**Background**
A car maker needs the right front suspension strut for a mid-size, front-driven car of about 2 t. It comes as one corner, with the steering knuckle, wheel hub and brake dust shield. It is a mid-priced part; 100,000 of this hand are needed a year.

**Goals**
- Carry 5.5 kN at rest, leaving at least 50 mm of bump and 75 mm of droop. Total stroke is at least 130 mm.
- Steer 35 degrees each way.
- Damp with 800 to 1,600 N in rebound and 300 to 700 N in bump at 0.3 m/s.
- Take cornering at 0.8 g (11 kN down, 8.8 kN sideways at the tyre), braking at 1 g (8 kN down, 8 kN rearward) and a 12 kN kerb strike without lasting damage.
- Give at least 40 wheel-speed pulses a turn, on 12 V.

**Constraints**
- At most 925 mm high when extended, and 20 kg. Above the tyre, everything stays inside a 200 mm circle about the strut's axis.
- Body: three M8 bolts from above, on a 130 mm circle.
- Wheel: 5 x 108 mm, M14 x 1.5, centre bore 63.4 mm, 7.5J ET55 with a 235/55 R17 tyre, over a disc hat 7 mm thick. Keep 8 mm clear of the tyre.
- Disc: 300 x 28 mm, inner face 42.5 mm inboard of the hub face. Keep 4 mm clear behind it, and 17 mm for the caliper's carrier. The carrier's M12 bolts lie 65 mm ahead and 73 mm above the wheel centre, and 77 mm ahead and 65 mm below.
- Lower ball joint: 10 mm ahead, 87 mm below, 116 mm inboard of the hub face. Tie rod: 128 mm behind, 5 mm below, 106 mm inboard. Both have 1:6 tapers, 19 mm at the large end.
- Drive shaft: 28 splines, 30.5 mm across.
- Hold the M10 stabiliser link (2 kN), the brake hose and the sensor lead.
- Road salt, water and grit, -40 to 80 °C, no servicing.

The designer's answer:

**What reaches the rod**

At rest the tyre's contact lies about 200 mm outboard of the top mount, and the centre of the lower ball, some 40 mm under its eye, about 690 mm below it. The lower arm therefore pulls with 5.5 x 200 / 690 = 1.6 kN. With the strut leaning 8 degrees, 1.6 cos 8° - 5.5 sin 8° = 0.8 kN is left across the rod. At the clevis, 437 mm lower, that makes 350 N m.

Braking is worse. With the tyre's loaded radius of about 333 mm, the 8 kN at the road act 206 mm below the ball, so the mount sees 8 x 206 / 690 = 2.4 kN fore and aft. Cornering puts about 8.8 kN x 0.33 m = 2.9 kN m on the wheel bearing.

**Getting past the tyre**

The tyre's radius is 345 mm, and its inner wall lies 48 + 117.5 = 165.5 mm inboard of the hub face. A strut standing wholly above the tyre would be over 1,100 mm high, against 925 allowed. So the strut stands beside the tyre. Its foot is 180 mm inboard of the hub face and 79 mm above the wheel centre, and a swan neck on the knuckle reaches in to it under the wheel's rim. The 52 mm tube then clears the tyre by about 13 mm.

**A damper whose bore is not welded**

A single-tube damper has fewer parts. But the clevis is welded on from 13 to 110 mm above the tube's foot, and the piston runs down to 55 mm, so weld distortion would lie in its path. Its gas room would also add about 90 mm of height and use up the slack.

I choose two tubes. A 36 mm cylinder stands inside the 52 x 3 mm outer tube, both of S355. Oil displaced by the rod goes to the ring room between them, under gas at 5 bar.

The C45 rod is 25 mm, hardened and chromed. In braking, at ride height, it bends with 2.4 kN x 120 mm over 1,520 mm³, or 190 MPa. A 20 mm rod would see 367 MPa, about the yield of its soft core. The middles of bush and piston band are 148 mm apart at full droop and further apart in bump.

The piston and base valve are sintered steel with stacks of spring-steel discs: six of 0.3 mm for rebound, seven of 0.2 mm for bump. A rebound force of 1,100 N over 527 mm² means 2.1 MPa of oil pressure.

**Spring and end of stroke**

The spring has 15 mm wire on a 152 mm mean diameter and a rate of 37 N/mm. Fitted with 56 mm of preload it presses with 2.1 kN, so 5.5 kN is reached at (5.5 - 2.1) / 0.037, about 92 mm of the 150 mm stroke. At full bump it bears 7.6 kN, with a shear of 8 x 7,620 x 152 / (π x 15³) = 874 MPa, or about 1,000 MPa with the curvature factor. That calls for SiCr wire, peened and preset.

Full-width end coils would be simpler to wind. The top one would lie 30 mm outside the middle of the steering race and bend the upper seat. Both ends wind in to pigtails instead, and the top one lies only 5 mm outside the race's middle.

A polyurethane foam stop 90 mm long ends the bump stroke, squeezed by 63.5 mm, or 71 %. Solid rubber yielding 30 % would need 212 mm for the same travel, and only 176 mm is free. The foam's end force is estimated at 9 kN.

**Turning under load**

Knuckle, tube and spring turn together while the rod stands still. A plain thrust ring with a friction of 0.1 would drag with 5.5 kN x 0.1 x 46 mm = 25 N m, so a bought ball race sits between two glass-filled nylon rings. The rod ends in a steel disc bonded into natural rubber. A drawn cup and a flat cover shut the rubber in, and it lets the strut tilt a little.

**Hub and bearing in one unit**

A bearing pressed into an aluminium knuckle loses grip when warm: 88 mm x 11 x 10⁻⁶ x 60 K = 0.06 mm. The outer ring therefore has its own lobes and four M12 bolts from behind.

Two rows of fourteen 12 mm balls stand back to back at 35 degrees, with an effective spread of 31 + 2 x 32 x tan 35° = 76 mm. The outboard raceway is ground straight into the hub. The inboard one is a separate ring, held by the hub's rolled end. A magnetic encoder with 48 pole pairs turns with that ring.

**Knuckle and clevis**

The knuckle is forged 6110A-T6, ordered with a yield of at least 350 MPa; 6061-T6 would be cheaper, but has 240 and would yield at a kerb. Its web alone, about 222 cm² by 20 mm, weighs 1.2 kg. In iron of that thickness it would weigh 3.2 kg, and with the rest of the knuckle this breaks the mass limit. Ribs run from the bearing pad to the neck, arm, ball joint and lower caliper ear, and a saddle behind the web carries cornering moment. Hardened steel inserts take the two tapers.

The clevis is two 3 mm pressings, one inside the other, so each ear is 6 mm thick. Two M14 bolts, 52 mm apart, clamp the neck.

**Processes for 100,000 a year**

- Sheet parts are blanked and bent or drawn, which asks for one thickness and holes clear of the bends.
- Knuckle, hub and outer ring are forged with 5 degrees of draft, then machined; the raceways are induction hardened and ground.
- Valve bodies and rod guide are pressed and sintered, so they have few levels and no undercuts except the turned band groove.
- Nylon parts are injection moulded, the bellows is blown from a PP-based elastomer, and the spring is coiled from tempered wire.
- Balls, seals, bush, piston band, race, sensor and all fasteners but the wheel studs are bought.

**Order of assembly**

1. Weld up the tube with the lower seat, clevis parts, brackets and base cap, then coat it with the clamp faces masked.
2. Build the base valve into the cylinder and lower it in. Fill with oil, add the rod, guide and seal, charge with gas and roll the tube's rim.
3. Add striker cap, lower isolator, foam and spring. Compress the spring, fit upper seat, bellows, race and mount, and tighten the rod nut.
4. Build the hub unit, roll its end, and bolt it to the knuckle with the shield already on.
5. Bolt the knuckle into the clevis and push the sensor lead's grommet into its bracket.

**Check against the brief**

- **Travel:** met. Stroke is 150 mm against 130, with about 60 mm of bump and 90 mm of droop at rest against 50 and 75. The foam is met at 86 mm, so it is already lightly touched at ride height.
- **Steering:** met; the race has no stop of its own, so it turns past the 35 degrees asked, and the car's rack sets the limit.
- **Damping:** to be tested; I estimate 1,100 N and 590 N.
- **Size and mass:** met at 838 mm of 925 and 17.9 kg of 20. The lower seat's ear reaches 90 mm from the axis, inside the 200 mm circle's radius of 100.
- **Clearances:** met. The tyre has about 10 mm at the cable bracket (8 asked), the disc 5.5 mm to the shield (4), and the carrier 19.5 mm (17).
- **Interfaces:** met. The wheel pilot is 63.3 mm for the 63.4 mm bore, with five M14 x 1.5 studs on 108 mm. The mount has three M8 weld nuts on 130 mm, and the hub 28 splines of 30.5 mm. The caliper's holes and both eyes are drawn at the places given, with 1:6 tapers of 19 mm.
- **Stabiliser link:** in-plane stress is low, 2 kN x 28 mm over 3,850 mm³ = 15 MPa at the welded edge; twist is to be tested. Hose and lead have brackets of their own.
- **Pulses:** met, 48 a turn against 40, from a 12 V sensor.
- **Cornering and braking:** missed at the wheel bearing in cornering, otherwise to be tested. The knuckle is estimated at 223 MPa against a yield of 350. The inboard ball row takes 2.9 kN m / 76 mm + 11 kN / 2 = 44 kN, twice its estimated static rating of 22 kN. Its close grooves lower the contact stress, but the raceways may be marked. The outboard row, at 38 - 5.5 = 33 kN, is over its rating too, so before release both rows must change to tapered rollers, rated with the narrower spread they bring; they add drag and cost.
- **Kerb strike:** missed at the wheel bearing, whose raceways may be marked. Struck sideways at the road, the knuckle sees about 223 x 12 / 8.8 = 304 MPa at its fillets and hole edges, if the load down grows alike. With only the resting 5.5 kN down, the lower ball takes 12 + (12 x 206 - 5.5 x 200) / 690 = 14 kN, against 8.8 + (8.8 x 206 - 11 x 200) / 690 = 8.2 kN in cornering, or 1.7 times as much. The bore leaves no room for thicker walls at the bearing bolts, so the stronger alloy has to bear this. The stress in the ball's lug and a blow from ahead are still to be worked out; where either passes 350 MPa the fillets must grow, which draws on the 2.1 kg left. The rollers must be rated for the same 12 kN, and rollers and knuckle must both pass the cornering and kerb loads in test. The sideways blow also puts 2.0 cos 8° + 5.5 sin 8° = 2.7 kN across the rod, and so 1.2 kN m on the clevis; its ears, the grip of its bolts and the tube have yet to be worked out for that. The model still has the ball bearing.
- **Salt, temperature and life without service:** to be tested, above all on the bare knuckle, as 6110A holds more copper than 6061 and stands salt less well.
- **Cost:** not costed.

Other trade-offs remain. The bearing bolt holes leave 2.5 mm of aluminium toward the bore, so the spigot must take the shear. The two upper bolts sit 18 mm deep and need a socket on an extension. Two shield-screw bosses still need R2 at their feet. The bellows' foot is left free, because clipped there it could not fold into the room left at full bump.

design.py (build123d, millimetres) builds the pieces and their assembly, and ends with product, the parts list, where each made piece names the folder of its shop programs. Its other words: bodies: what moves as one, the first standing still; joins: how the copies of a body hold; joints: a tree, each at 0 in the pose drawn; stops: copies that meet at the end of a range; springs: their two ends; cables: drawn only; order: each copy with the way it comes from, and how far; show: about six seconds of the product at work; stands: false if it is held, hung or bolted down; mounted: what a wall, door or bench holds; bends: pressed aside as the other moves; part_of: the larger machine; seat: steadied by a rider; carries: the load of its use; yearly: how many are made in a year; spec: the ratings, loads, sizes and flows of such a product. Part 1 of 2:

FILE: design.py
import math
from functools import cache

from build123d import *


# The strut leans inboard. Its levels (names in _S) run up its axis from the tube's foot.
HUB_HEIGHT, LEAN, FOOT_UP = 154, 8, 79
FOOT_IN = 180  # behind the hub's face: a 235/55 R17 tyre on a 7.5J ET55 wheel, on a disc's hat of 7, clears the tube by 13
STROKE, STEER = 150, 40

# Damper: twin tubes, filled with 290 ml of oil under nitrogen at 5 bar
TUBE_D, TUBE_WALL, RIM_R, RIM_BEND = 52, 3, 19.5, 1
GUIDE_D, LEAD_IN = 47, (0.6, 2)  # the tube's mouth is bored for guide and seal; radial and axial size of the bores' lead-ins
TUBE_BORE, RIM_T = TUBE_D - 2 * TUBE_WALL, (TUBE_D - GUIDE_D) / 2
BORE, CYLINDER_WALL, CYLINDER_S, CYLINDER_L = 36, 1.5, 10, 348
TIGHT, SPIGOT_D = 0.04, BORE + 0.08  # interference of press fits; the plugs at the cylinder's ends
SHEET, BEND_R = 3, 5  # pressings: thickness, and radius at the middle of the sheet
BASE_CAP = [(0, -7.5), (11, -7.5), (16, -1.5), (27, -1.5)]
GUIDE_SPIGOT, GUIDE_H, GUIDE_POCKET, DRAIN_W, DRAINS = 6, 24, (34, 3), 3, 3
BUSH_D, BUSH_L, ROD_SEAL_H = 28, 20, 7  # wrapped bush 25 x 28 x 20
GUIDE_S = CYLINDER_S + CYLINDER_L - GUIDE_SPIGOT
RIM_S = GUIDE_S + GUIDE_H + ROD_SEAL_H
STRIKER_SKIRT, STRIKER_WALL, STRIKER_GRIP = 13, 3, 9  # it grips a knurl under the tube's rim
ROD_D, ROD_FOOT_S, ROD_TOP_S = 24.92, 189, 606  # 24.96 once it is chromed, in a bush of 25
ROD_THREAD, VALVE_THREAD, PITCH = 14, 10, 1.5
SOCKET_AF, SOCKET_DEPTH, SOCKET_DRILLED = 7, 8, 11  # holds the rod while its nut is tightened
STOP_D, BUFFER_H, COLLAR_D, COLLAR_H, COLLAR_FLANGE = 33, 15, 30, 13, 3  # rebound stop
CRIMP_Z, CRIMP_R, CRIMP_DEPTH = 5, 3, 0.8  # the collar's sleeve is rolled into a round groove of the rod, and holds 20 kN
COLLAR_S = GUIDE_S - BUFFER_H - COLLAR_H

# Valves: piston and base valve share seats and inner ports. Seats and hub are ground in one plane; the nuts take 20 N m
PISTON_S, PISTON_H, PISTON_D = 205, 15, 35.6
BAND_D, BAND_SEAT, BAND_Z, BAND_H, BAND_PLAY = 35.95, 34.35, 5, 7, 0.2
VALVE_S, VALVE_H, FEET, FOOT_W, FOOT_R = 5, 10, 6, 9, 18.2
FLANGE_REACH, FOOT_REACH = 20, 22.45  # the base valve's flange has straight sides from foot to foot, and the feet's corners clear the tube by 0.1
VALVE_HOLE, LAND_H, LAND_DRAFT = 10.1, 1, 0.15
CHANNELS, OUTER_LAND_R = [(7, 11.5), (12.5, 15.5)], 16.5
PORTS, PORT_D, BLEED = 6, 2.6, (1.5, 0.3)
REFILL_PORTS = 12  # outer ports of the base valve, through which the gas refills the cylinder on rebound
DISC_D, DISC_T, REBOUND_DISCS = 26, 0.3, 6  # about 1,100 N at 0.3 m/s
BUMP_T, BUMP_DISCS = 0.2, 7  # about 590 N at 0.3 m/s; thin, so that they spring back from a blow of 3 m/s
CHECK_D, CHECK_T, SHIM_D, SHIM_T, WASHER_T = 34, 0.25, 14, 0.5, 2
SHOULDER_S = PISTON_S + PISTON_H + CHECK_T + SHIM_T + WASHER_T

# Spring: 37 N/mm. Free, it stands PRELOAD longer than it sits; so it presses with 2.1 kN, and the car stands at 90 mm of the stroke
WIRE, COIL_R, COIL_PITCH, PRELOAD, SPRING_S = 15, 76, 63, 56, 279
FOOT_COIL_R, TOP_COIL_R, END_COIL = 46, 51, 225  # both ends wind in to pigtails, which lie flat for so many degrees
SEAT_OFFSET, SEAT_ANGLE, SPRING_TURN = 6, 225, 135  # the lower pigtail and its pan stand off the tube's axis, outboard and to the left; angle of the wire's lower tip
WINDING = [(END_COIL, FOOT_COIL_R, 0), (45, FOOT_COIL_R, 48), (180, (FOOT_COIL_R + COIL_R - SEAT_OFFSET) / 2, 76), (1215, COIL_R, COIL_PITCH),
           (180, (COIL_R + TOP_COIL_R) / 2, 30), (END_COIL, TOP_COIL_R, 0)]  # degrees, radius, pitch
SPRING_L = WIRE + sum(turn * pitch / 360 for turn, _, pitch in WINDING)
SPRING_TOP_S, TOP_TIP = SPRING_S + SPRING_L, SPRING_TURN + sum(turn for turn, _, _ in WINDING)
SINK, TIP_STOP = 0.3, 12  # the wire sinks into both isolators; degrees of the stops for its tips

# Lower seat: a stepped pan with an ear, and a drawn collar that is welded round the tube
SEAT_NECK, PAN_FLOOR, PAN_STEP, PAN_RIM = (TUBE_D + SHEET) / 2 + 0.1, -4.5, 6.5, 20.5
SEAT_COLLAR = [(SEAT_NECK, PAN_RIM + SHEET / 2), (SEAT_NECK, 5), (36, PAN_FLOOR), (40, PAN_FLOOR)]
PAN = [(0, PAN_FLOOR), (52, PAN_FLOOR), (57, PAN_STEP), (65.5, PAN_STEP), (75, PAN_RIM), (140, PAN_RIM)]
PAN_R, PAN_EAR, PAN_EAR_R = 81, (39, 9), 55
SEAT_SLOTS, SLOT_L, SLOT_W = (245, 299), 11, 6
PAN_BAND = [*PAN[:3], (67.5, PAN_STEP), (72, PAN_RIM), PAN[-1]]  # between the slots the wall is pressed steeper
SEAT_HOLES = [(8, 81, -14), (10, 83, 5), (7, 84, 26)]  # diameter, radius, angle
PEG_ANGLE, PEG_D, PEG_L = 330, 5, 18
WEEPS, WEEP_D = (75, 105), 6  # they drain the pan at its low side
PAD_T, PAD_ARC = 3, 245  # the lower isolator is open where the wire rises

# Upper seat, race and cap, from the level UPPER_S
UPPER_S, SEAT_UNDER, SEAT_RIM_R = 556, 15.5, 56.5
UPPER_SEAT = [(34, -6), (40.6, -6), (41, SEAT_UNDER), (SEAT_RIM_R, SEAT_UNDER), (SEAT_RIM_R, SEAT_UNDER + 3), (56, 23), (52.6, 23), (52.4, 20), (37.9, 20), (37.4, -3), (34, -3)]
UPPER_PAD_R, NOTCHES, NOTCH_D = 58, 30, 4
RACE_BORE, RACE_D, RACE_H, RACE_Z, RACE_EDGE = 80, 96, 14, 20, 0.8
CAP = [(36.6, 28), (39.5, 28), (40, 29), (40, 34), (48.5, 34), (52.6, 24), (56, 24), (56, 26), (52, 38), (41, 38), (36.9, 34.5)]
CAP_RIBS = (298, 306)

# Top mount: three M8 bolts on 130 mm come down through the car's tower into weld nuts
MOUNT_S, PLATE_D, CUP_DEPTH, COVER_HOLE = 597, 160, 26, 40
CUP = [(16, -CUP_DEPTH - 1.5), (34.3, -CUP_DEPTH - 1.5), (35.2, -1.5), (PLATE_D / 2, -1.5)]
RIVET_D, RIVET_HOLE, RIVET_WALL, RIVET_HEAD, PLATE_R, RIVETS = 6, 6.4, 0.75, 9, 65, (55, 175, 295)  # heads sunk flush, so that the cover seats in the car
WELD_NUTS, NUT_HOLE, NUT_AF, NUT_H, NUT_PILOT = [a + 60 for a in RIVETS], 10.5, 14, 6.5, 0.9  # DIN 929 M8
PLATE_HOLES = [(NUT_HOLE, PLATE_R, a) for a in WELD_NUTS] + [(RIVET_HOLE, PLATE_R, a) for a in RIVETS] + [(4, 62, 205)]  # diameter, radius, angle
CORE_D, CORE_T, CORE_HOLE, RUBBER_BORE = 50, 5, 14.5, 34
RUBBER_H = CUP_DEPTH + 3  # the cover squeezes the rubber by an eighth
CORE_S = MOUNT_S - (CUP_DEPTH + CORE_T) / 2
RETAINER_S, RETAINER = MOUNT_S - CUP_DEPTH - SHEET, [(16, -1.5), (26, -1.5), (26, -14)]
# The foam is met at 86 mm and ends the stroke by itself: at 150 it is squeezed by 71 % and bears 9 kN, with the retainer 15 mm clear
BUMP_STOP = [(11.5, 0), (11.5, -18), (14, -24), (14, -90), (20, -90), (23, -83), (20.5, -75), (25, -65), (22, -55), (26, -44), (23, -33), (26.5, -22), (25, -15), (25, -3.5), (21, 0)]
BELLOWS_S, BELLOWS_T, CUFF_R, CUFF_H, CUFF_RIBS, CUFF_RIB_R = 370, 1, 38.5, 18, 6, 5
FOLDS, FOLD_PITCH, CREST_R, ROOT_R = 20, 8, 42, 31

# Brackets on the tube. Outlines are (x, y, corner radius).
NECK_W, CLEVIS_S, CLEVIS_H, EAR_REACH, EAR_CORNER = 38, 13, 97, 69, 12
CLEVIS_W = NECK_W + 4 * SHEET  # each ear is two sheets thick: the clevis, and the web's channel inside it
WAIST, WAIST_R = 20, 6  # the clevis narrows from the tube to the knuckle
BOLT_OUT, BOLTS_S, BOLT_HOLE = 50, (31, 83), 14.5
HOSE_S, HOSE_HOLE = 47, (20, 25, 6.5)
HOSE = [(0, 29, 0), (29, 0, 1.5), (31.5, 2.5, 1), (24.5, 10, 5), (33.5, 19.5, 5), (42, 11.5, 1), (45.5, 15, 1.5), (0, 57, 0)]
LINK_S, LINK_T, LINK_W, LINK_FLANGE, LINK_HOLE = 248, 4, 43, 26, (-28, -21, 10.5)
LINK = [(-LINK_W, 0, 0), (-LINK_W, -43, 4), (-13, -43, 6), (-2, -76, 2), (0, -76, 0), (0, 0, 0)]
CABLE_AT, CABLE_SLOPE, CABLE_T, SHELF_L, SHELF_W = (-39, -3, 187), 12, 3, 75, 24  # it laps the link bracket
CABLE = [(-SHELF_L, 0, 0), (0, 0, 0), (2.5, 11.5, 2), (15, 8.2, 0), (17.2, 18.5, 0), (-27.5, 28.5, 3), (-33.5, 12, 4), (-SHELF_L, 6, 2)]
GROMMET_AT, GROMMET_HOLE, GROMMET_SLOT = (-44, 17), 9, 7  # the lead's grommet is pushed in from the side, through the slot
TAIL_L, SLEEVE_L, SLEEVE_BEND, LEAD_D, SHEATH_D = 11, 59, 16, 4, 7

# Wheel side: z points outboard from the hub's face, y points up.
STUDS, STUD_CIRCLE, STUD_D, STUD_L, STUD_SEAT, STUD_HEAD = 5, 108, 14, 34, 14.5, (21, 4.5)  # wheel standard 5 x 108, M14 x 1.5
PILOT_D, PILOT_H, FLANGE_D, FLANGE_T = 63.3, 15, 134, 11  # for a wheel centre bore of 63.4
FACE_GROOVES, GROOVE_DEPTH = [(54, 12), (35.5, 6)], 0.5  # radius, width
RECESS_R, RECESS_Z = 27, -6
SPLINES, SPLINE_MINOR, SPLINE_MAJOR, SPLINE_END, TAIL_BORE = 28, 28.5, 30.5, -71, 36  # drive shaft's spline
BALL_D, BALLS, BALL_R, ROWS, GROOVE_R, CONTACT = 12, 14, 32, (-33, -64), 6.15, 35  # filled for life with 12 g of polyurea grease
CASE_DEPTH = 2.5  # of the induction-hardened raceways in hub and outer ring
LAND_D, SEAL_D, SEAL_W, RIB_R = 62, 80, 8, 33.5  # seals 62 x 80 x 8
SEAT_D, SEAT_Z, LIP_R, LIP_T, LIP_BEND = 44, -55, 27, 4, 3  # inner ring's seat, and the end rolled over the ring's rounded edge
RING_D, RING_SPIGOT, RING_FRONT, RING_BACK, LOBE_R, LOBE_T = 88, 87.94, -17, -80, 10, 15
CAGE, POCKET_D = [(28.5, -9), (32.4, -9), (32.8, -5), (34.2, -1), (34.1, 1.7), (30, 1.7)], 12.2  # its round pockets reach past the balls' middles and snap over them
BOLT_R, BOLT_ANGLES = 53, (59, 121, 225, 315)

# Knuckle. A brake disc 300 x 28 reaches to z = -42.5: the shield stays 5 behind it, and the ears leave 19 for the caliper's carrier
FACE_Z, EAR_Z, WEB_Z, PARTING_Z, BACK_Z, SPOT_Z = -55, -62, -73, -83, -93, -91
DRAFT, STOCK, BLEND, EAR_BLEND = 5, 1.5, 3, 2  # of the forgings
BODY = [(-24, -110, 24), (44, -110, 16), (54, -90, 8), (72, -76, 12), (82, -52, 12), (62, -22, 30), (63, 14, 40), (80, 66, 26), (54, 101, 14), (-58, 101, 18),
        (-71, 30, 30), (-100, 10, 14), (-96, -24, 14), (-36, -77, 30)]
# Ribs run from the bearing's pad to the neck, the steering arm, the ball joint and the lower ear: both ends (x, y, radius)
RIBS = [((-43, 20, 17), (-38, 80, 11.5), -60), ((19, 34, 17), (34, 80, 12), -60), ((-34, 9, 13), (-80, -1, 10), -62), ((3, -24, 15), (8, -80, 18), -62), ((28, -28, 12), (66, -60, 10), -63)]
# Behind the web a saddle runs from the neck down both sides of the bore, and carries the moment of cornering
SADDLE, SADDLE_Z = [(-60, 22, 8), (0, 12, 10), (20, -16, 8), (54, -16, 8), (54, 48, 20), (44, 90, 10), (-50, 90, 10)], -109
HOLLOWS, HOLLOW_DEPTH = [((-74, -22, 7.5), (-64, -28, 8)), ((-6, 71, 14), (-3, 80, 15))], 6
CALIPER, CALIPER_R, CALIPER_HOLE, CALIPER_Z = [(65, 73), (77, -65)], 16.5, 13, -87.5
EAR_TAILS = [(55, 56, 9), (66, -81, 9)]  # the ears are drops: the upper one points to the hub, the lower one runs into a screw's boss
BEARING_HOLE, BOLT_SPOT, CALIPER_SPOT, EAR_SPOT, BORE_CHAMFER = 13, 28, 24, 34, 1
SCREWS, SCREW_BOSS_R, TAP_DEPTH, TAP_DRILLED = [(41, 96), (-94, -8), (61, -88)], 12, 14, 17
CRANK_Y, CRANK = 101, 35  # from the body's top the neck, and the dies' parting with it, slopes inboard past the wheel's rim
NECK = [(-26.5, -47, 11), (26.5, -47, 11), (26.5, 103.5, 11), (-26.5, 103.5, 11)]  # along that slope
NECK_FRONT, NECK_BACK, NECK_RAMP = 10, 15, (56, 55)  # before the parting; behind the strut bolts; foot and slope of its underside, over the drive shaft's joint
CHEEK_Y, CHEEK_Z, HEAD_Z, CUTTER = 90, -100, -168, 16
NECK_PLAY = 0.4  # in the welded clevis; the bolts draw its ears shut
NECK_POCKET, NECK_SPOT = (30, 14, 80, 5), (89, 15, 1)  # width, from, to, depth; place, diameter, depth
ARM, ARM_SLOPE, ARM_Z = [(-154, -23, 12), (-66, -23, 12), (-66, 13, 12), (-154, 13, 12)], 30, -130  # steering arm
LUG, LUG_Z = [(-19, -105, 13), (39, -105, 13), (39, -69, 13), (-19, -69, 13)], -138  # for the lower ball joint
EYES, EYE_T, EYE_D = [(-128, -5, -106), (10, -87, -116)], 24, 25  # tie rod and ball joint
TAPER_D, TAPER, INSERT_FLANGE = 19, 1 / 6, (32, 3)  # steel inserts for ball studs with a 1:6 taper and an M14 nut on a 36 mm washer
SENSOR_ANGLE, SENSOR_R, NOSE_R = 170, 58, 36.5
SENSOR_W, SENSOR_PLAY = 12, 0.3  # it lies in a slot, which keeps it from turning about its screw

# Dust shield
SHIELD_R, SHIELD_T, SHIELD_Z, SHIELD_SLOPE, SHIELD_LIP, SHIELD_FILLET = 154, 1, -52, 35, 5, 3
SHIELD_OPENING = [(82, 112, 8), (68, 96, 10), (44, 84, 10), (33, 92, 2), (29, 102, 4), (10, 76, 10), (-24, 75, 8), (-30, 95, 8), (-49, 96, 10), (-60, 60, 30), (-66, 28, 15),
                  (-83, 11, 6), (-81, -10, 15), (-88, -43, 10), (-34, -77, 14), (-29, -118, 14), (42, -123, 14), (44, -79, 8), (60, -75, 8), (70, -86, 6), (92, -92, 20),
                  (104, -118, 8), (130, -150, 0), (190, -150, 0), (190, 150, 0), (76, 150, 0)]
SHIELD_PADS = [([(26, 100, 8), (26, 119, 8), (-12, 119, 8), (-24, 125, 10), (-66, 125, 16), (-96, 74, 20), (-101, 12, 8), (-82, 20, 8), (-73, 68, 14), (-54, 104, 10),
                 (-24, 104, 6), (-17, 84, 8), (8, 84, 8)], 4),
               ([(-89, 97, 8), (-109, 95, 8), (-130, 62, 8), (-103, 60, 8)], 4),
               ([(-108, 50, 8), (-134, 55, 8), (-144, 18, 8), (-129, -3, 8), (-112, 4, 8)], 4),
               ([(-113, -11, 8), (-145, -7, 8), (-127, -68, 90), (-76, -123, 9), (-58, -106, 9), (-76, -72, 9), (-103, -69, 9)], 4),
               ([(-22, -127, 6), (-22, -143, 6), (30, -142, 90), (72, -125, 6), (66, -110, 6), (44, -128, 30)], 2.5)]  # outline, height
SHIELD_STEP, STEP_DEPTH = [(-50, 175, 10), (-15, 139, 10), (21, 139, 60), (55, 131, 10), (110, 160, 10)], 4  # pressed into the rim at the top
DIMPLE_R, SCREW_HOLE = 13, 6.6

UP = (Align.CENTER, Align.CENTER, Align.MIN)
DOWN = (Align.CENTER, Align.CENTER, Align.MAX)
STRUT = Location((0, FOOT_IN, HUB_HEIGHT + FOOT_UP), (-LEAN, 0, 0))
WHEEL = Location((0, 0, HUB_HEIGHT), (90, 0, 0))
STRUT_IN_WHEEL = WHEEL.inverse() * STRUT
SLEEVE = Location((0, 0, -TAIL_L), (0, SLEEVE_BEND, 0))


def tan(degrees):
    return math.tan(math.radians(degrees))


def polar(r, degrees):
    return r * math.cos(math.radians(degrees)), r * math.sin(math.radians(degrees))


BOLTS = [polar(BOLT_R, a) for a in BOLT_ANGLES]
EAR_FACES = [tuple((a + b) / 2 for a, b in zip(CALIPER[0], EAR_TAILS[0])), *CALIPER]
SEAT_AT = Vector(polar(SEAT_OFFSET, SEAT_ANGLE))
FLOOR_HOLES = [(PEG_D, FOOT_COIL_R, PEG_ANGLE), *((WEEP_D, FOOT_COIL_R, a) for a in WEEPS)]


def rounded(corners):
    """A flat outline from its corners (x, y, radius)."""
    with BuildSketch() as outline:
        with BuildLine():
            FilletPolyline([c[:2] for c in corners], radius=[c[2] for c in corners], close=True)
        make_face()
    return outline.sketch


def turned(profile, blend=0):
    """A solid about z from points (r, z); a third number is the radius of an arc to that point, clockwise if positive. blend rounds the inside corners."""
    with BuildPart() as part:
        with BuildSketch(Plane.XZ):
            with BuildLine():
                for a, b in zip(profile, profile[1:] + profile[:1]):
                    RadiusArc(a[:2], b[:2], b[2]) if len(b) > 2 else Line(a[:2], b)
            make_face()
            if blend:
                offset(amount=blend)
                offset(amount=-blend)
        revolve(axis=Axis.Z)
    return part.part


def pressed(line, thickness=SHEET, radius=BEND_R):
    """A round shell from the middle line of its wall."""
    with BuildPart() as shell:
        with BuildSketch(Plane.XZ):
            with BuildLine():
                FilletPolyline(*line, radius=radius)
            trace(line_width=thickness)
        revolve(axis=Axis.Z)
    return shell.part


def ring(outside, bore, height, holes=()):
    with BuildPart() as part:
        with BuildSketch():
            Circle(outside / 2)
            for d, r, angle in [(bore, 0, 0), *holes]:
                with Locations(polar(r, angle)):
                    Circle(d / 2, mode=Mode.SUBTRACT)
        extrude(amount=height)
    return part.part


# ---- Damper housing

def tube_wall():
    """From the bored seat of the guide, down the bore and over the foot."""
    seat = GUIDE_S + GUIDE_SPIGOT - 2
    return [(GUIDE_D / 2, seat), (TUBE_BORE / 2, seat - 1), (TUBE_BORE / 2, 0), (TUBE_D / 2, 0)]


def make_outer_tube():
    """Its rim is rolled onto the seal's steel ring, and clamps guide, cylinder and base valve on the base cap."""
    r, z, top = GUIDE_D / 2 - RIM_BEND, RIM_S - RIM_BEND, RIM_S + RIM_T
    return turned([*tube_wall(), (TUBE_D / 2, z), (r, top, -RIM_T - RIM_BEND), (RIM_R, top), (RIM_R, RIM_S), (r, RIM_S), (GUIDE_D / 2, z, RIM_BEND)])


def make_base_cap():
    return pressed(BASE_CAP)


def seat_form(collar):
    """The lower seat as it is drawn: the pan about its own centre, the collar about the tube's."""
    with BuildPart() as form:
        sector = Rot(Z=SEAT_SLOTS[0]) * Cylinder(2 * PAN_R, 3 * PAN_RIM, SEAT_SLOTS[1] - SEAT_SLOTS[0], align=(Align.MIN, Align.MIN, Align.CENTER), mode=Mode.PRIVATE)
        with Locations(SEAT_AT):
            add([pressed(PAN) - sector, pressed(PAN_BAND) & sector])
        Hole(collar[-1][0])
        add(pressed(collar))
    return form.part


def pan_wall(angle):
    """The middle of the pan's outer wall; x runs up its slope."""
    low, high = (Vector(*polar(r, angle), z) for r, z in PAN[3:5])
    return Plane(SEAT_AT + (low + high) / 2, high - low, (high - low).cross(Vector(polar(1, angle + 90))))

def make_lower_seat():
    with BuildPart() as seat:
        add(seat_form(SEAT_COLLAR))
        with BuildSketch(Pos(SEAT_AT)):
            Circle(PAN_R)
            with Locations(PAN_EAR):
                Circle(PAN_EAR_R)
            make_hull()
            for d, r, angle in SEAT_HOLES + FLOOR_HOLES:
                with Locations(polar(r, angle)):
                    Circle(d / 2, mode=Mode.SUBTRACT)
        extrude(amount=2 * PAN_RIM, both=True, mode=Mode.INTERSECT)
        with BuildSketch(*(pan_wall(angle) for angle in SEAT_SLOTS)):
            SlotOverall(SLOT_L, SLOT_W)
        extrude(amount=SHEET, both=True, mode=Mode.SUBTRACT)
    return seat.part


def clevis_line():
    """One side of the clevis, at the middle of the sheet: end of the wrap, both ends of the waist's bend, tip of the ear."""
    wrap = Vector(polar((TUBE_D + SHEET) / 2, -WAIST))
    bend, ear_x = WAIST_R + SHEET / 2, (CLEVIS_W - SHEET) / 2
    way, side = Vector(polar(1, -90 - WAIST)), Vector(polar(bend, -WAIST))
    start = wrap + way * ((ear_x + bend - wrap.X - side.X) / way.X)
    return wrap, start, Vector(ear_x, (start + side).Y), Vector(ear_x, -EAR_REACH)

def eared(section):
    """A channel for the knuckle's neck, with round ears and the holes for the strut bolts."""
    with BuildPart() as channel:
        extrude(section, CLEVIS_H, dir=(0, 0, 1))
        fillet(channel.edges().filter_by(Axis.X).group_by(Axis.Y)[0], EAR_CORNER)
        with BuildSketch(Plane.YZ):
            with Locations([(-BOLT_OUT, s - CLEVIS_S) for s in BOLTS_S]):
                Circle(BOLT_HOLE / 2)
        extrude(amount=TUBE_D, both=True, mode=Mode.SUBTRACT)
    return channel.part


def make_clevis():
    wrap, start, end, tip = clevis_line()
    with BuildSketch() as section:
        with BuildLine():
            RadiusArc((0, wrap.length), wrap, wrap.length)
            Line(wrap, start)
            RadiusArc(start, end, -WAIST_R - SHEET / 2)
            Line(end, tip)
            mirror(about=Plane.YZ)
        trace(line_width=SHEET)
    return eared(section.sketch)


def make_clevis_web():
    """Its back is welded to the front of the tube, and braces the clevis's ears from side to side."""
    x, back = (NECK_W + SHEET) / 2, -(TUBE_D + SHEET) / 2
    with BuildSketch() as section:
        with BuildLine():
            FilletPolyline((x, -EAR_REACH), (x, back), (-x, back), (-x, -EAR_REACH), radius=WAIST_R + SHEET / 2)
        trace(line_width=SHEET)
    return eared(section.sketch)


def make_hose_bracket():
    with BuildPart() as bracket:
        extrude(rounded(HOSE), SHEET)
        with Locations(HOSE_HOLE[:2]):
            Hole(HOSE_HOLE[2] / 2)
    return bracket.part


def flanged(outline, thickness, length, width, way):
    """A plate with a flange, bent up at a radius of one thickness from its edge on the x axis; way is the side, +y or -y."""
    with BuildPart() as bracket:
        extrude(rounded(outline), thickness)
        with BuildSketch(Plane.YZ):
            with BuildLine():
                bend = TangentArc((0, thickness / 2), (way * 1.5 * thickness, 2 * thickness), tangent=(way, 0))
                Line(bend @ 1, (way * 1.5 * thickness, width))
            trace(line_width=thickness)
        extrude(amount=length, dir=(-1, 0, 0))
        fillet(bracket.edges().filter_by(Axis.Y).group_by(Axis.Z)[-1], thickness)
    return bracket.part


def make_link_bracket():
    with BuildPart() as bracket:
        add(flanged(LINK, LINK_T, LINK_W, LINK_FLANGE, 1))
        with Locations(LINK_HOLE[:2]):
            Hole(LINK_HOLE[2] / 2)
    return bracket.part


def make_cable_bracket():
    with BuildPart() as bracket:
        add(flanged(CABLE, CABLE_T, SHELF_L, SHELF_W + CABLE_T, -1))
        with Locations(Plane.XZ * Pos(GROMMET_AT)):
            Hole(GROMMET_HOLE / 2)
            Box(GROMMET_SLOT, SHELF_W, SHELF_W, align=(Align.CENTER, Align.MIN, Align.CENTER), mode=Mode.SUBTRACT)
    return bracket.part


def make_striker_cap():
    grip, top = TUBE_D / 2 - TIGHT, STRIKER_WALL
    with BuildPart() as cap:
        add(turned([(14, 0), (grip, 0), (grip, -STRIKER_GRIP), (grip + 0.15, -STRIKER_SKIRT), (grip + top, -STRIKER_SKIRT), (grip + top - 0.3, top), (14, top)], 1.5))
        fillet(cap.edges().group_by(Axis.Z)[-1].sort_by(SortBy.RADIUS)[-1], 1.5)
    return cap.part


# ---- Damper inside

def make_cylinder():
    r, (dr, dz) = BORE / 2, LEAD_IN
    return turned([(r + dr, 0), (r + CYLINDER_WALL, 0), (r + CYLINDER_WALL, CYLINDER_L), (r + dr, CYLINDER_L), (r, CYLINDER_L - dz), (r, dz)])


def crimp(r, z):
    """The ring that a round groove takes out of the radius r."""
    with BuildPart() as groove:
        with Locations((0, 0, z)):
            Torus(r - CRIMP_DEPTH + CRIMP_R, CRIMP_R)
    return groove.part


def make_rod():
    low, top, r = VALVE_THREAD / 2, ROD_THREAD / 2, ROD_D / 2
    with BuildPart() as rod:
        add(turned([(0, ROD_FOOT_S), (low - 1, ROD_FOOT_S), (low, ROD_FOOT_S + 1), (low, SHOULDER_S), (r - 1, SHOULDER_S), (r, SHOULDER_S + 1),
                    (r, CORE_S - 3), (r - 1, CORE_S), (top, CORE_S), (top, ROD_TOP_S - 1), (top - 1, ROD_TOP_S), (0, ROD_TOP_S)]))
        with BuildSketch(Plane.XY.offset(ROD_TOP_S)):
            RegularPolygon(SOCKET_AF / 2, 6, major_radius=False)
        extrude(amount=-SOCKET_DEPTH, mode=Mode.SUBTRACT)
        with Locations((0, 0, ROD_TOP_S)):
            Hole(SOCKET_AF / 2, SOCKET_DRILLED)
        add(crimp(r, COLLAR_S + CRIMP_Z), mode=Mode.SUBTRACT)
    return rod.part


def collar_profile(bore):
    r, under = COLLAR_D / 2, COLLAR_H - COLLAR_FLANGE
    return [(bore / 2, 0), (r, 0), (r, under - 0.5), (r + 0.5, under), (STOP_D / 2, under), (STOP_D / 2, COLLAR_H), (bore / 2, COLLAR_H)]


def make_rebound_collar():
    with BuildPart() as collar:
        add(crimp(ROD_D / 2, CRIMP_Z))
        Cylinder(ROD_D / 2 + 1, COLLAR_H, align=UP, mode=Mode.INTERSECT)
        add(turned(collar_profile(ROD_D)))
        add(crimp(COLLAR_D / 2, CRIMP_Z), mode=Mode.SUBTRACT)
    return collar.part


def make_rebound_buffer():
    r, bore = STOP_D / 2, ROD_D / 2 - 0.4
    return turned([(bore, 0), (r, 0), (r - 0.2, BUFFER_H), (bore + 0.15, BUFFER_H)])


def valve_body(diameter, height, outer_ports=PORTS):
    """Inner ports are shut from below by the stiff discs, outer ports from above by the check disc."""
    (a, b), (c, d), h, k, r = *CHANNELS, LAND_H, LAND_DRAFT, diameter / 2
    with BuildPart() as body:
        add(turned([(VALVE_HOLE / 2, 0), (a, 0), (a + k, h), (b - k, h), (b, 0), (c, 0), (c + k, h), (r, h),
                    (r, height - h - 0.5), (r - 0.25, height - h - 0.5), (r - 0.8, height - h),
                    (OUTER_LAND_R + k, height - h), (OUTER_LAND_R, height), (d, height), (d - k, height - h), (c + k, height - h), (c, height),
                    (b, height), (b - k, height - h), (a + k, height - h), (a, height), (VALVE_HOLE / 2, height)]))
        for channel, count, start in zip(CHANNELS, (PORTS, outer_ports), (0, 180 / PORTS)):
            with PolarLocations(sum(channel) / 2, count, start):
                Hole(PORT_D / 2)
        with PolarLocations((b + c) / 2, 2, 90):
            Box(c - b + 0.3, *BLEED, align=UP, mode=Mode.SUBTRACT)
    return body.part


def make_piston():
    with BuildPart() as piston:
        add(valve_body(PISTON_D, PISTON_H))
        with Locations((0, 0, BAND_Z)):
            add(ring(BORE, BAND_SEAT, BAND_H + BAND_PLAY), mode=Mode.SUBTRACT)
    return piston.part


def make_piston_band():
    with BuildPart() as band:
        add(ring(BAND_D, BAND_SEAT, BAND_H))
        with Locations(Location((BAND_D / 2, 0, BAND_H / 2), (45, 0, 0))):
            Box(6, 0.2, 2 * BAND_H, mode=Mode.SUBTRACT)  # scarf joint
    return band.part


def valve_feet():
    """They stand on the base cap and centre the valve in the outer tube; oil passes between them."""
    with BuildSketch() as feet:
        with PolarLocations((FOOT_R + FOOT_REACH) / 2, FEET):
            Rectangle(FOOT_REACH - FOOT_R, FOOT_W)
    return feet.sketch


def make_base_valve():
    y = FOOT_W / 2
    foot = [(FLANGE_REACH, -y), (FOOT_REACH, -y), (FOOT_REACH, y), (FLANGE_REACH, y)]
    with BuildPart() as valve:
        add(valve_body(SPIGOT_D, VALVE_H, REFILL_PORTS))
        with BuildSketch(Plane.XY.offset(LAND_H)):
            Polygon(*(Vector(p).rotate(Axis.Z, k * 360 / FEET) for k in range(FEET) for p in foot), align=None)
            Circle(OUTER_LAND_R, mode=Mode.SUBTRACT)
        extrude(amount=CYLINDER_S - VALVE_S - LAND_H)
        with BuildSketch(Plane.XY.offset(LAND_H)):
            add(valve_feet())
        extrude(amount=-VALVE_S - LAND_H)
    return valve.part


def make_valve_disc():
    return ring(DISC_D, VALVE_HOLE, DISC_T)


def make_bump_disc():
    return ring(DISC_D, VALVE_HOLE, BUMP_T)


def make_check_disc():
    return ring(CHECK_D, VALVE_HOLE, CHECK_T, [(PORT_D, sum(CHANNELS[0]) / 2, k * 360 / PORTS) for k in range(PORTS)])


def make_valve_shim():
    return ring(SHIM_D, VALVE_HOLE, SHIM_T)


def make_rod_guide():
    """It is pressed into both tubes, and passes the wheel's side load to the outer one."""
    spigot, outer, (pocket, depth) = SPIGOT_D / 2, (GUIDE_D + 1.5 * TIGHT) / 2, GUIDE_POCKET
    with BuildPart() as guide:
        add(turned([(BUSH_D / 2, 0), (spigot - 0.8, 0), (spigot - 0.25, 0.5), (spigot, 0.5), (spigot, GUIDE_SPIGOT), (outer, GUIDE_SPIGOT), (outer, GUIDE_H),
                    (pocket / 2, GUIDE_H), (pocket / 2 - 0.4, GUIDE_H - depth), (BUSH_D / 2, GUIDE_H - depth)]))
        with PolarLocations(outer, DRAINS):  # oil from under the seal drains to the reservoir
            Hole(DRAIN_W / 2 + 0.5)
        with BuildSketch(Plane.XY.offset(GUIDE_H)):
            with PolarLocations(pocket / 2 + 2, DRAINS):
                Rectangle(8, DRAIN_W)
        extrude(amount=-depth / 2, taper=8, mode=Mode.SUBTRACT)
    return guide.part


# ---- Spring and top mount

def make_spring():
    centre, angle, last = SEAT_AT + (0, 0, WIRE / 2), SPRING_TURN, FOOT_COIL_R
    with BuildPart() as spring:
        for turn, r, pitch in WINDING:
            centre += polar(last - r, angle)
            place, rise = Location(centre, (0, 0, angle)), pitch * turn / 360
            with BuildSketch(place * Plane.XZ.location):
                with Locations((r, 0)):
                    Circle(WIRE / 2)
            if pitch:
                sweep(path=place * Edge.make_helix(pitch, rise, r), is_frenet=True)
            else:
                revolve(axis=Axis(centre, (0, 0, 1)), revolution_arc=turn)
            centre, angle, last = centre + (0, 0, rise), angle + turn, r
    return spring.part


def tip_stop(r, low, high, angle):
    """A block in an isolator's groove, from that angle on."""
    with BuildPart() as stop:
        with BuildSketch(Plane.XZ.rotated((0, 0, angle))):
            with Locations((r, (low + high) / 2)):
                RectangleRounded(WIRE - 3, high - low, 2)
        revolve(axis=Axis.Z, revolution_arc=TIP_STOP)
    return stop.part


def make_lower_isolator():
    r, z, start = FOOT_COIL_R, WIRE / 2 + SINK, SPRING_TURN - TIP_STOP - 1
    lip, rise = polar(WIRE / 2, -20)
    with BuildPart() as pad:
        with BuildSketch(Plane.XZ.rotated((0, 0, start))):
            with BuildLine():
                Polyline((r - lip, z + rise), (r - 9, z + rise), (r - 8.5, 2), (r - 3.5, -PAD_T), (r + 4, -PAD_T), (r + 6, -1.5), (r + 9, z + rise), (r + lip, z + rise))
                RadiusArc((r + lip, z + rise), (r - lip, z + rise), WIRE / 2)
            make_face()
        revolve(axis=Axis.Z, revolution_arc=PAD_ARC)
        add(tip_stop(r, 0, WIRE - 4, start + 1))
        with Locations((*polar(r, PEG_ANGLE), -PAD_T)):
            Cone(1.2, PEG_D / 2 + 0.3, PEG_L, align=DOWN)
    return pad.part


def make_upper_isolator():
    """It is stretched over the upper seat's spigot and cradles the pigtail."""
    r, z, bore = TOP_COIL_R, SPRING_TOP_S - UPPER_S - WIRE / 2 - SINK, UPPER_SEAT[1][0] - 0.1
    lip, rise = polar(WIRE / 2, 45)
    with BuildPart() as pad:
        add(turned([(bore, SEAT_UNDER), (bore, -4), (bore + 2, -4), (r - WIRE / 2, z), (r + lip, z + rise, WIRE / 2), (UPPER_PAD_R, z + rise),
                    (UPPER_PAD_R - 0.5, SEAT_UNDER - 2), (SEAT_RIM_R, SEAT_UNDER)]))
        add(tip_stop(r - 1, -2, WIRE - 4, TOP_TIP))
        with BuildSketch(Plane.XY.offset(z)):
            with PolarLocations(UPPER_PAD_R, NOTCHES):
                Circle(NOTCH_D / 2)
        extrude(amount=rise + NOTCH_D / 2, mode=Mode.SUBTRACT)
    return pad.part


def make_upper_seat():
    return turned(UPPER_SEAT, RACE_EDGE)


def make_bearing_cap():
    with BuildPart() as cap:
        add(turned(CAP, RACE_EDGE))
        with BuildSketch(Plane.XY.offset(27)):
            for angle in CAP_RIBS:
                with Locations(polar(54.3, angle)):
                    Rectangle(3, 1.8, rotation=angle)
        extrude(amount=9, taper=1)
    return cap.part


def make_mount_cup():
    with BuildPart() as cup:
        add(pressed(CUP))
        for d, r, angle in PLATE_HOLES:
            with Locations(polar(r, angle)):
                Hole(d / 2)
    return cup.part


def make_mount_cover():
    with BuildPart() as cover:
        add(ring(PLATE_D - 2, COVER_HOLE, SHEET, PLATE_HOLES))
        with Locations([(*polar(PLATE_R, a), SHEET) for a in RIVETS]):
            Cone(0, RIVET_HEAD / 2, RIVET_HEAD / 2, align=DOWN, mode=Mode.SUBTRACT)
    return cover.part


def make_mount_core():
    return ring(CORE_D, CORE_HOLE, CORE_T)


def make_mount_rubber():
    low, bore = (CORE_T - RUBBER_H) / 2, RUBBER_BORE / 2
    with BuildPart() as rubber:
        add(turned([(bore + 1, low), (33.2, low), (34.2, low + RUBBER_H), (bore + 4, low + RUBBER_H), (bore + 3, CORE_T), (bore, 0)]))
        fillet(rubber.edges().group_by(Axis.Z)[0].sort_by(SortBy.RADIUS)[-1], BEND_R - SHEET / 2)
        Cylinder(CORE_D / 2, CORE_T, align=UP, mode=Mode.SUBTRACT)
    return rubber.part


def make_stop_retainer():
    return pressed(RETAINER)


def make_bump_stop():
    return turned(BUMP_STOP)


def bellows_line():
    """Flared cuff, whose waist slides over the striker cap; folds; and the shoulder, neck and bead that snap into the upper seat."""
    folds = [(ROOT_R if k % 2 else CREST_R, CUFF_H + k * FOLD_PITCH / 2) for k in range(2 * FOLDS)]
    lip = UPPER_S - BELLOWS_S + UPPER_SEAT[-1][1] + BELLOWS_T / 2
    return [(CUFF_R, 0), (CUFF_R, 3.5), (ROOT_R, 8), (ROOT_R, CUFF_H - 5), *folds,
            (39, lip - 6.7), (39, lip - 4.5), (33.5, lip - 4.5), (33.5, lip - 0.5), (34.2, lip + 1), (34.2, lip + 3), (32.5, lip + 5), (32.5, lip + 7)]


def make_bellows():
    line, ribs = bellows_line(), Locations([(*polar(ROOT_R - 1.5, 30 + k * 360 / CUFF_RIBS), 4) for k in range(CUFF_RIBS)])
    with BuildPart() as bellows:
        with ribs:  # hollow ribs across the waist let it breathe
            Cylinder(CUFF_RIB_R, CUFF_H - 5, align=UP)
        add(turned([(0, 0), *line[:5], (0, CUFF_H)]), mode=Mode.SUBTRACT)
        add(pressed(line, BELLOWS_T, 1))
        with ribs:
            Cylinder(CUFF_RIB_R - BELLOWS_T, CUFF_H - 5, align=UP, mode=Mode.SUBTRACT)
    return bellows.part


# ---- Hub unit

def raceway(row, land):
    """The floor of a row's groove, and its arc up to a land of that radius. The balls bear at the contact angle, back to back and without play."""
    inner, front = 1 if land < BALL_R else -1, 1 if row == ROWS[0] else -1
    dr, dz = polar(inner * (GROOVE_R - BALL_D / 2), CONTACT)
    r, z = BALL_R + dr, row - front * dz
    return (r - inner * GROOVE_R, z), (land, z + inner * front * math.sqrt(GROOVE_R**2 - (land - r) ** 2), front * GROOVE_R)


def hub_shank():
    """From the inner ring's seat to the back of the flange."""
    seat, land = (SEAT_D + TIGHT) / 2, LAND_D / 2
    (floor, z), arc = raceway(ROWS[0], land)
    return [(seat, SEAT_Z - 1), (seat + 1, SEAT_Z, 1), (floor - 0.5, SEAT_Z), (floor, SEAT_Z + 1.5), (floor, z), arc, (land, -FLANGE_T - 5), (land + 5, -FLANGE_T, 5)]


def hub_front():
    """From the flange's rim over the pilot to the floor that the drive shaft's nut bears on."""
    rim, pilot = FLANGE_D / 2, PILOT_D / 2
    return [(rim, -FLANGE_T), (rim, -1), (rim - 1, 0), (pilot, 0), (pilot, PILOT_H - 1.5), (pilot - 1.5, PILOT_H),
            (RECESS_R + 1, PILOT_H), (RECESS_R, PILOT_H - 1), (RECESS_R - 2, RECESS_Z + 3), (RECESS_R - 5, RECESS_Z, 3), (SPLINE_MINOR / 2, RECESS_Z)]


def spline():
    step = 360 / SPLINES
    return [polar(d / 2, (k + f) * step) for k in range(SPLINES) for d, f in ((SPLINE_MINOR, -0.35), (SPLINE_MAJOR, -0.12), (SPLINE_MAJOR, 0.12), (SPLINE_MINOR, 0.35))]

def lip_bend(r):
    """The inner ring's rounded edge, from its back face to a bore of that radius."""
    return [(r + LIP_BEND, RING_BACK), (r, RING_BACK + LIP_BEND, LIP_BEND)]


def make_hub(tail=None):
    end = RING_BACK - LIP_T
    tail = tail or [(TAIL_BORE / 2, end), (LIP_R, end), (LIP_R, RING_BACK), *lip_bend((SEAT_D + TIGHT) / 2)]
    with BuildPart() as hub:
        add(turned([*tail, *hub_shank(), *hub_front(), (SPLINE_MINOR / 2, SPLINE_END), (TAIL_BORE / 2, SPLINE_END - 3)]))
        with BuildSketch():
            Polygon(*spline(), align=None)
        extrude(amount=RING_BACK, mode=Mode.SUBTRACT)
        with BuildSketch():
            for r, width in FACE_GROOVES:
                Circle(r + width / 2)
                Circle(r - width / 2, mode=Mode.SUBTRACT)
        extrude(amount=-GROOVE_DEPTH, mode=Mode.SUBTRACT)
        with PolarLocations(STUD_CIRCLE / 2, STUDS):
            Hole(STUD_SEAT / 2)
    return hub.part


def stud_profile(thread=STUD_D):
    (head, height), knurl, core, tip = STUD_HEAD, STUD_SEAT / 2 + TIGHT, (STUD_D - 0.65 * PITCH) / 2, FLANGE_T + STUD_L
    return [(0, -height), (head / 2 - 1, -height), (head / 2, 1 - height), (head / 2, 0), (knurl, 0), (knurl, FLANGE_T - 2), (core, FLANGE_T),
            (core, FLANGE_T + 1), (thread / 2, FLANGE_T + 1.6), (thread / 2, tip - 4), (5.8, tip - 3), (5.8, tip - 0.8), (5, tip), (0, tip)]


def make_wheel_stud():
    return turned(stud_profile())

def drafted(outline, start, end, edge, *slopes):
    """Part of a forging: an outline at the parting, drawn in by the draft up to its top, whose edge is rounded. slopes are planes that cut the top."""
    with BuildPart() as pad:
        face, pull = Pos(Z=start) * outline.face(), Plane((0, 0, start), z_dir=(0, 0, end - start))
        cranked = face.bounding_box().size.Z > 1
        extrude(face, abs(end - start), dir=pull.z_dir, taper=DRAFT * cranked)
        if not cranked:
            draft(pad.faces() - pad.faces().filter_by(Plane.XY), pull, DRAFT)
        for slope in slopes:
            split(bisect_by=slope, keep=Keep.BOTTOM)
        tops = pad.faces().filter_by(lambda f: f.normal_at().Z * (end - start) > 0.5 * abs(end - start))
        fillet(tops.edges(), edge)
    return pad.part


def lobed(hub, lobe):
    with BuildSketch() as outline:
        Circle(hub)
        with Locations(BOLTS):
            Circle(lobe)
        fillet(outline.vertices().filter_by(lambda v: abs(Vector(v).length - hub) < 0.01 and abs(v.Y) > 1), 8)
    return outline.sketch


def ring_bore():
    """The outer ring's bore from its front to the rib between the rows; the back half is its mirror image."""
    ((floor, z), arc), seat = raceway(ROWS[0], RIB_R), RING_FRONT - SEAL_W
    return [(SEAL_D / 2 + 0.5, RING_FRONT), (SEAL_D / 2, RING_FRONT - 1.5), (SEAL_D / 2, seat + 1), (SEAL_D / 2 - 1, seat, 1), (floor, seat), (floor, z), arc]


def outer_ring_forging():
    middle, r = FACE_Z + LOBE_T / 2, RING_D / 2 + STOCK + 3
    with BuildPart() as forging:
        add(drafted(lobed(r + 2, LOBE_R + 1), middle, FACE_Z + LOBE_T + STOCK, 2))
        add(drafted(lobed(r + 2, LOBE_R + 1), middle, FACE_Z - STOCK, 2))
        for end in (RING_FRONT + STOCK, RING_BACK - STOCK):
            add(drafted(disc(r), middle, end, 2))
    return forging.part


def disc(r, at=(0, 0)):
    with BuildSketch() as outline:
        with Locations(at):
            Circle(r)
    return outline.sketch


def make_outer_ring():
    r, far, front = RING_SPIGOT / 2, FLANGE_D, FACE_Z + LOBE_T
    half = turned([(0, RING_FRONT + 5), (SEAL_D / 2 + 0.5, RING_FRONT + 5), *ring_bore(), (RIB_R, sum(ROWS) / 2), (0, sum(ROWS) / 2)])
    with BuildPart() as outer:
        add(outer_ring_forging())
        add(turned([(0, RING_BACK), (r - 1, RING_BACK), (r, RING_BACK + 2), (r, FACE_Z - 1), (r + 1, FACE_Z, 1), (far, FACE_Z), (far, front),
                    (r + 2, front), (r, front + 2, 2), (r, RING_FRONT - 1), (r - 1, RING_FRONT), (0, RING_FRONT)]), mode=Mode.INTERSECT)
        add([half, half.mirror(Plane.XY.offset(sum(ROWS) / 2))], mode=Mode.SUBTRACT)
        with Locations(BOLTS):
            Cylinder(6, -RING_BACK, align=DOWN, mode=Mode.SUBTRACT)  # M12
    return outer.part


def inner_ring_outside():
    land = LAND_D / 2
    (floor, z), arc = raceway(ROWS[1], land)
    return [(floor - 0.5, SEAT_Z), (floor, SEAT_Z - 1.5), (floor, z), arc, (land, RING_BACK + 2), (land - 0.7, RING_BACK)]


def make_inner_ring():
    return turned([*lip_bend(SEAT_D / 2), (SEAT_D / 2, SEAT_Z - 1.2), (SEAT_D / 2 + 1.2, SEAT_Z), *inner_ring_outside()])


def make_ball_cage():
    with BuildPart() as cage:
        add(turned(CAGE))
        with PolarLocations(BALL_R, BALLS, 90):
            Sphere(POCKET_D / 2, rotation=(0, 90, 90), mode=Mode.SUBTRACT)
    return cage.part


# ---- Knuckle and shield

def limb(outline, *tops):
    """Part of the knuckle, from the parting to its top in each die."""
    with BuildPart() as part:
        add([drafted(outline, PARTING_Z, *top) for top in tops])
    return part.part


def drop(start, end):
    """A flat outline round two circles (x, y, radius)."""
    (p, r), (q, s) = ((Vector(c[:2]), c[2]) for c in (start, end))
    way, lean = (q - p).normalized(), math.degrees(math.acos((r - s) / (q - p).length))
    left, right = way.rotate(Axis.Z, lean), way.rotate(Axis.Z, -lean)
    with BuildSketch() as outline:
        with BuildLine():
            ThreePointArc(p + left * r, p - way * r, p + right * r)
            Line(p + right * r, q + right * s)
            ThreePointArc(q + right * s, q + way * s, q + left * s)
            Line(q + left * s, p + left * r)
        make_face()
    return outline.sketch


def hollow(outline, face, depth, slope):
    """What a die sinks into that face of a forging."""
    with BuildPart() as pocket:
        with BuildSketch(face):
            add(outline)
        extrude(amount=-depth, taper=slope)
        fillet(pocket.faces().sort_by(Axis(face.location))[0].edges(), BLEND)
    return pocket.part


def swan_neck():
    slope, (foot, angle) = Location((0, CRANK_Y, 0), (-CRANK, 0, 0)), NECK_RAMP
    back = Plane(STRUT_IN_WHEEL * Location((0, NECK_BACK - BOLT_OUT, 0), (-90, 0, 0)))
    under = Plane(Location((0, foot, BACK_Z), (180 - angle, 0, 0)))
    (width, start, end, depth), (spot, spot_d, spot_depth) = NECK_POCKET, NECK_SPOT
    front = Plane(Pos(Z=PARTING_Z + NECK_FRONT) * slope)
    with BuildPart() as neck:
        add(limb(slope * rounded(NECK), (PARTING_Z + NECK_FRONT, 4), (HEAD_Z, 4, back, under)))
        split(bisect_by=Plane.XY.offset(WEB_Z - 1), keep=Keep.BOTTOM)
        add(hollow(drop((0, start + width / 2, width / 2), (0, end - width / 2, width / 2)), front, depth, 45), mode=Mode.SUBTRACT)
        with Locations(front * Pos(0, spot)):
            Cone(spot_d / 2 - spot_depth, spot_d / 2, spot_depth, align=DOWN, mode=Mode.SUBTRACT)
    return neck.part


@cache
def knuckle_forging():
    proud, boss_back = FACE_Z + STOCK, (CALIPER_Z - STOCK, 3)
    arm_top = Plane(Location((ARM[1][0], 0, BACK_Z - 2), (0, 180 - ARM_SLOPE, 0)))
    with BuildPart() as forging:
        add(limb(rounded(BODY), (WEB_Z, 5), (BACK_Z, 5)))
        for pad in (limb(lobed(RING_D / 2 + 8, LOBE_R + 4), (proud, 2)), limb(rounded(SADDLE), (SADDLE_Z, 5))):
            add(pad)
            fillet(forging.edges(Select.NEW), BLEND + 1)
        ribs = [limb(drop(start, end), (crest, 7)) for start, end, crest in RIBS]
        for part in (*ribs, swan_neck(), limb(rounded(LUG), (LUG_Z, 8)), limb(rounded(ARM), (WEB_Z - 2, 5), (ARM_Z, 6, arm_top))):
            add(part)
            fillet(forging.edges(Select.NEW), BLEND)
        add([hollow(drop(*ends), Plane.XY.offset(WEB_Z + 1), HOLLOW_DEPTH + 1, 25) for ends in HOLLOWS], mode=Mode.SUBTRACT)
        ears = [limb(drop((*at, CALIPER_R), tail), (EAR_Z + STOCK, 3), boss_back) for at, tail in zip(CALIPER, EAR_TAILS)]
        upper_boss, arm_boss, lower_boss = [limb(disc(SCREW_BOSS_R, at), (FACE_Z, 3), boss_back) for at in SCREWS]
        for part in (*ears, arm_boss):
            add(part)
            fillet(forging.edges(Select.NEW), EAR_BLEND)
        add([upper_boss, lower_boss])
        add(turned([(0, 0), (RING_D / 2 - 1.5, 0), (RING_D / 2 - 1.5, proud), (RING_D / 2 - 3, PARTING_Z), (RING_D / 2 - 1.5, SADDLE_Z), (0, SADDLE_Z)]), mode=Mode.SUBTRACT)
    return forging.part


def flats():
    """The milled flats on the neck, the arm and the lug: from, to, the side that they face (1: left), their floor and their top."""
    (arm_x, arm_y, _), (lug_x, lug_y, _) = EYES
    cuts = []
    for side in (1, -1):
        x, arm, lug = side * (NECK_W - NECK_PLAY) / 2, arm_y + side * EYE_T / 2, lug_y + side * EYE_T / 2
        cuts += [((x, 200), (x, CHEEK_Y), side, CHEEK_Z, HEAD_Z), ((arm_x - 40, arm), (arm_x + 19, arm), side, PARTING_Z - 1, LUG_Z),
                 ((lug_x - 42, lug), (lug_x + 42, lug), side, BACK_Z - 1, LUG_Z)]
    return [(Vector(start), Vector(end), *rest) for start, end, *rest in cuts]


def beside(start, end, distance):
    """The line so far to the left of another."""
    step = (end - start).normalized().rotate(Axis.Z, 90) * distance
    return start + step, end + step


def back_spots():
    """Spot faces behind the knuckle: place, diameter, level."""
    return [(at, BOLT_SPOT, SPOT_Z) for at in BOLTS] + [(at, CALIPER_SPOT, CALIPER_Z) for at in CALIPER]


def eye(x, y, z):
    """The lower face of an eye, looking up its hole."""
    return Location((x, y - EYE_T / 2, z), (-90, 0, 0))


def make_knuckle():
    with BuildPart() as knuckle:
        add(knuckle_forging())
        with BuildPart(mode=Mode.SUBTRACT):  # machined from the front
            with Locations((0, 0, FACE_Z)):
                Cylinder(SHIELD_R, 2 * STOCK, align=UP)
                Cone(RING_D / 2, RING_D / 2 + BORE_CHAMFER, BORE_CHAMFER, align=DOWN)
            with Locations([(*at, EAR_Z) for at in EAR_FACES]):
                Cylinder(EAR_SPOT / 2, FACE_Z - EAR_Z, align=UP)
            with BuildSketch(Plane.XY.offset(FACE_Z)):
                for places, d in (([(0, 0)], RING_D), (BOLTS, BEARING_HOLE), (CALIPER, CALIPER_HOLE), (SCREWS, 5)):
                    with Locations(places):
                        Circle(d / 2)
            extrude(amount=LUG_Z - FACE_Z)
            with Locations([(*at, FACE_Z) for at in SCREWS], Location((*polar(SENSOR_R, SENSOR_ANGLE), SPOT_Z), (180, 0, 0))):
                Cylinder(3, TAP_DEPTH, align=DOWN)  # M6
                Cylinder(2.5, TAP_DRILLED, align=DOWN)
        for start, end, side, floor, top in flats():
            a, b = beside(start, end, side * CUTTER / 2)
            with BuildPart(mode=Mode.SUBTRACT) as cut:
                with BuildSketch(Plane.XY.offset(floor)):
                    SlotCenterPoint((a + b) / 2, b, CUTTER)
                extrude(amount=top - floor - 1)
                fillet(cut.edges().group_by(Axis.Z)[-1], BLEND)
        with BuildPart(mode=Mode.SUBTRACT):  # from the back, and across
            for at, d, z in back_spots():
                with Locations((*at, z)):
                    Cylinder(d / 2, z - SADDLE_Z, align=DOWN)
            with BuildSketch(Plane.XY.offset(SPOT_Z)):
                SlotCenterPoint(polar(RING_D / 2, SENSOR_ANGLE), polar(SENSOR_R, SENSOR_ANGLE), SENSOR_W + SENSOR_PLAY)
            extrude(amount=SADDLE_Z - SPOT_Z)
            with Locations([STRUT_IN_WHEEL * Location((0, -BOLT_OUT, s), (0, 90, 0)) for s in BOLTS_S]):
                Cylinder(BOLT_HOLE / 2, NECK_W + 2)
            with Locations([eye(*at) for at in EYES]):
                Cylinder(EYE_D / 2, EYE_T, align=UP)
    return knuckle.part


def insert_profile():
    """The taper, then the outside from the small end to the flange. It ends short of the eye's top, so that the stud's nut clamps the knuckle."""
    (flange, height), r, top = INSERT_FLANGE, (EYE_D + 1.5 * TIGHT) / 2, EYE_T - 0.5
    return [(TAPER_D / 2, -height), ((TAPER_D - TAPER * (top + height)) / 2, top), (r - 0.5, top), (r, top - 1.5), (r, 0), (flange / 2, 0), (flange / 2, -height)]


def make_taper_insert():
    return turned(insert_profile())
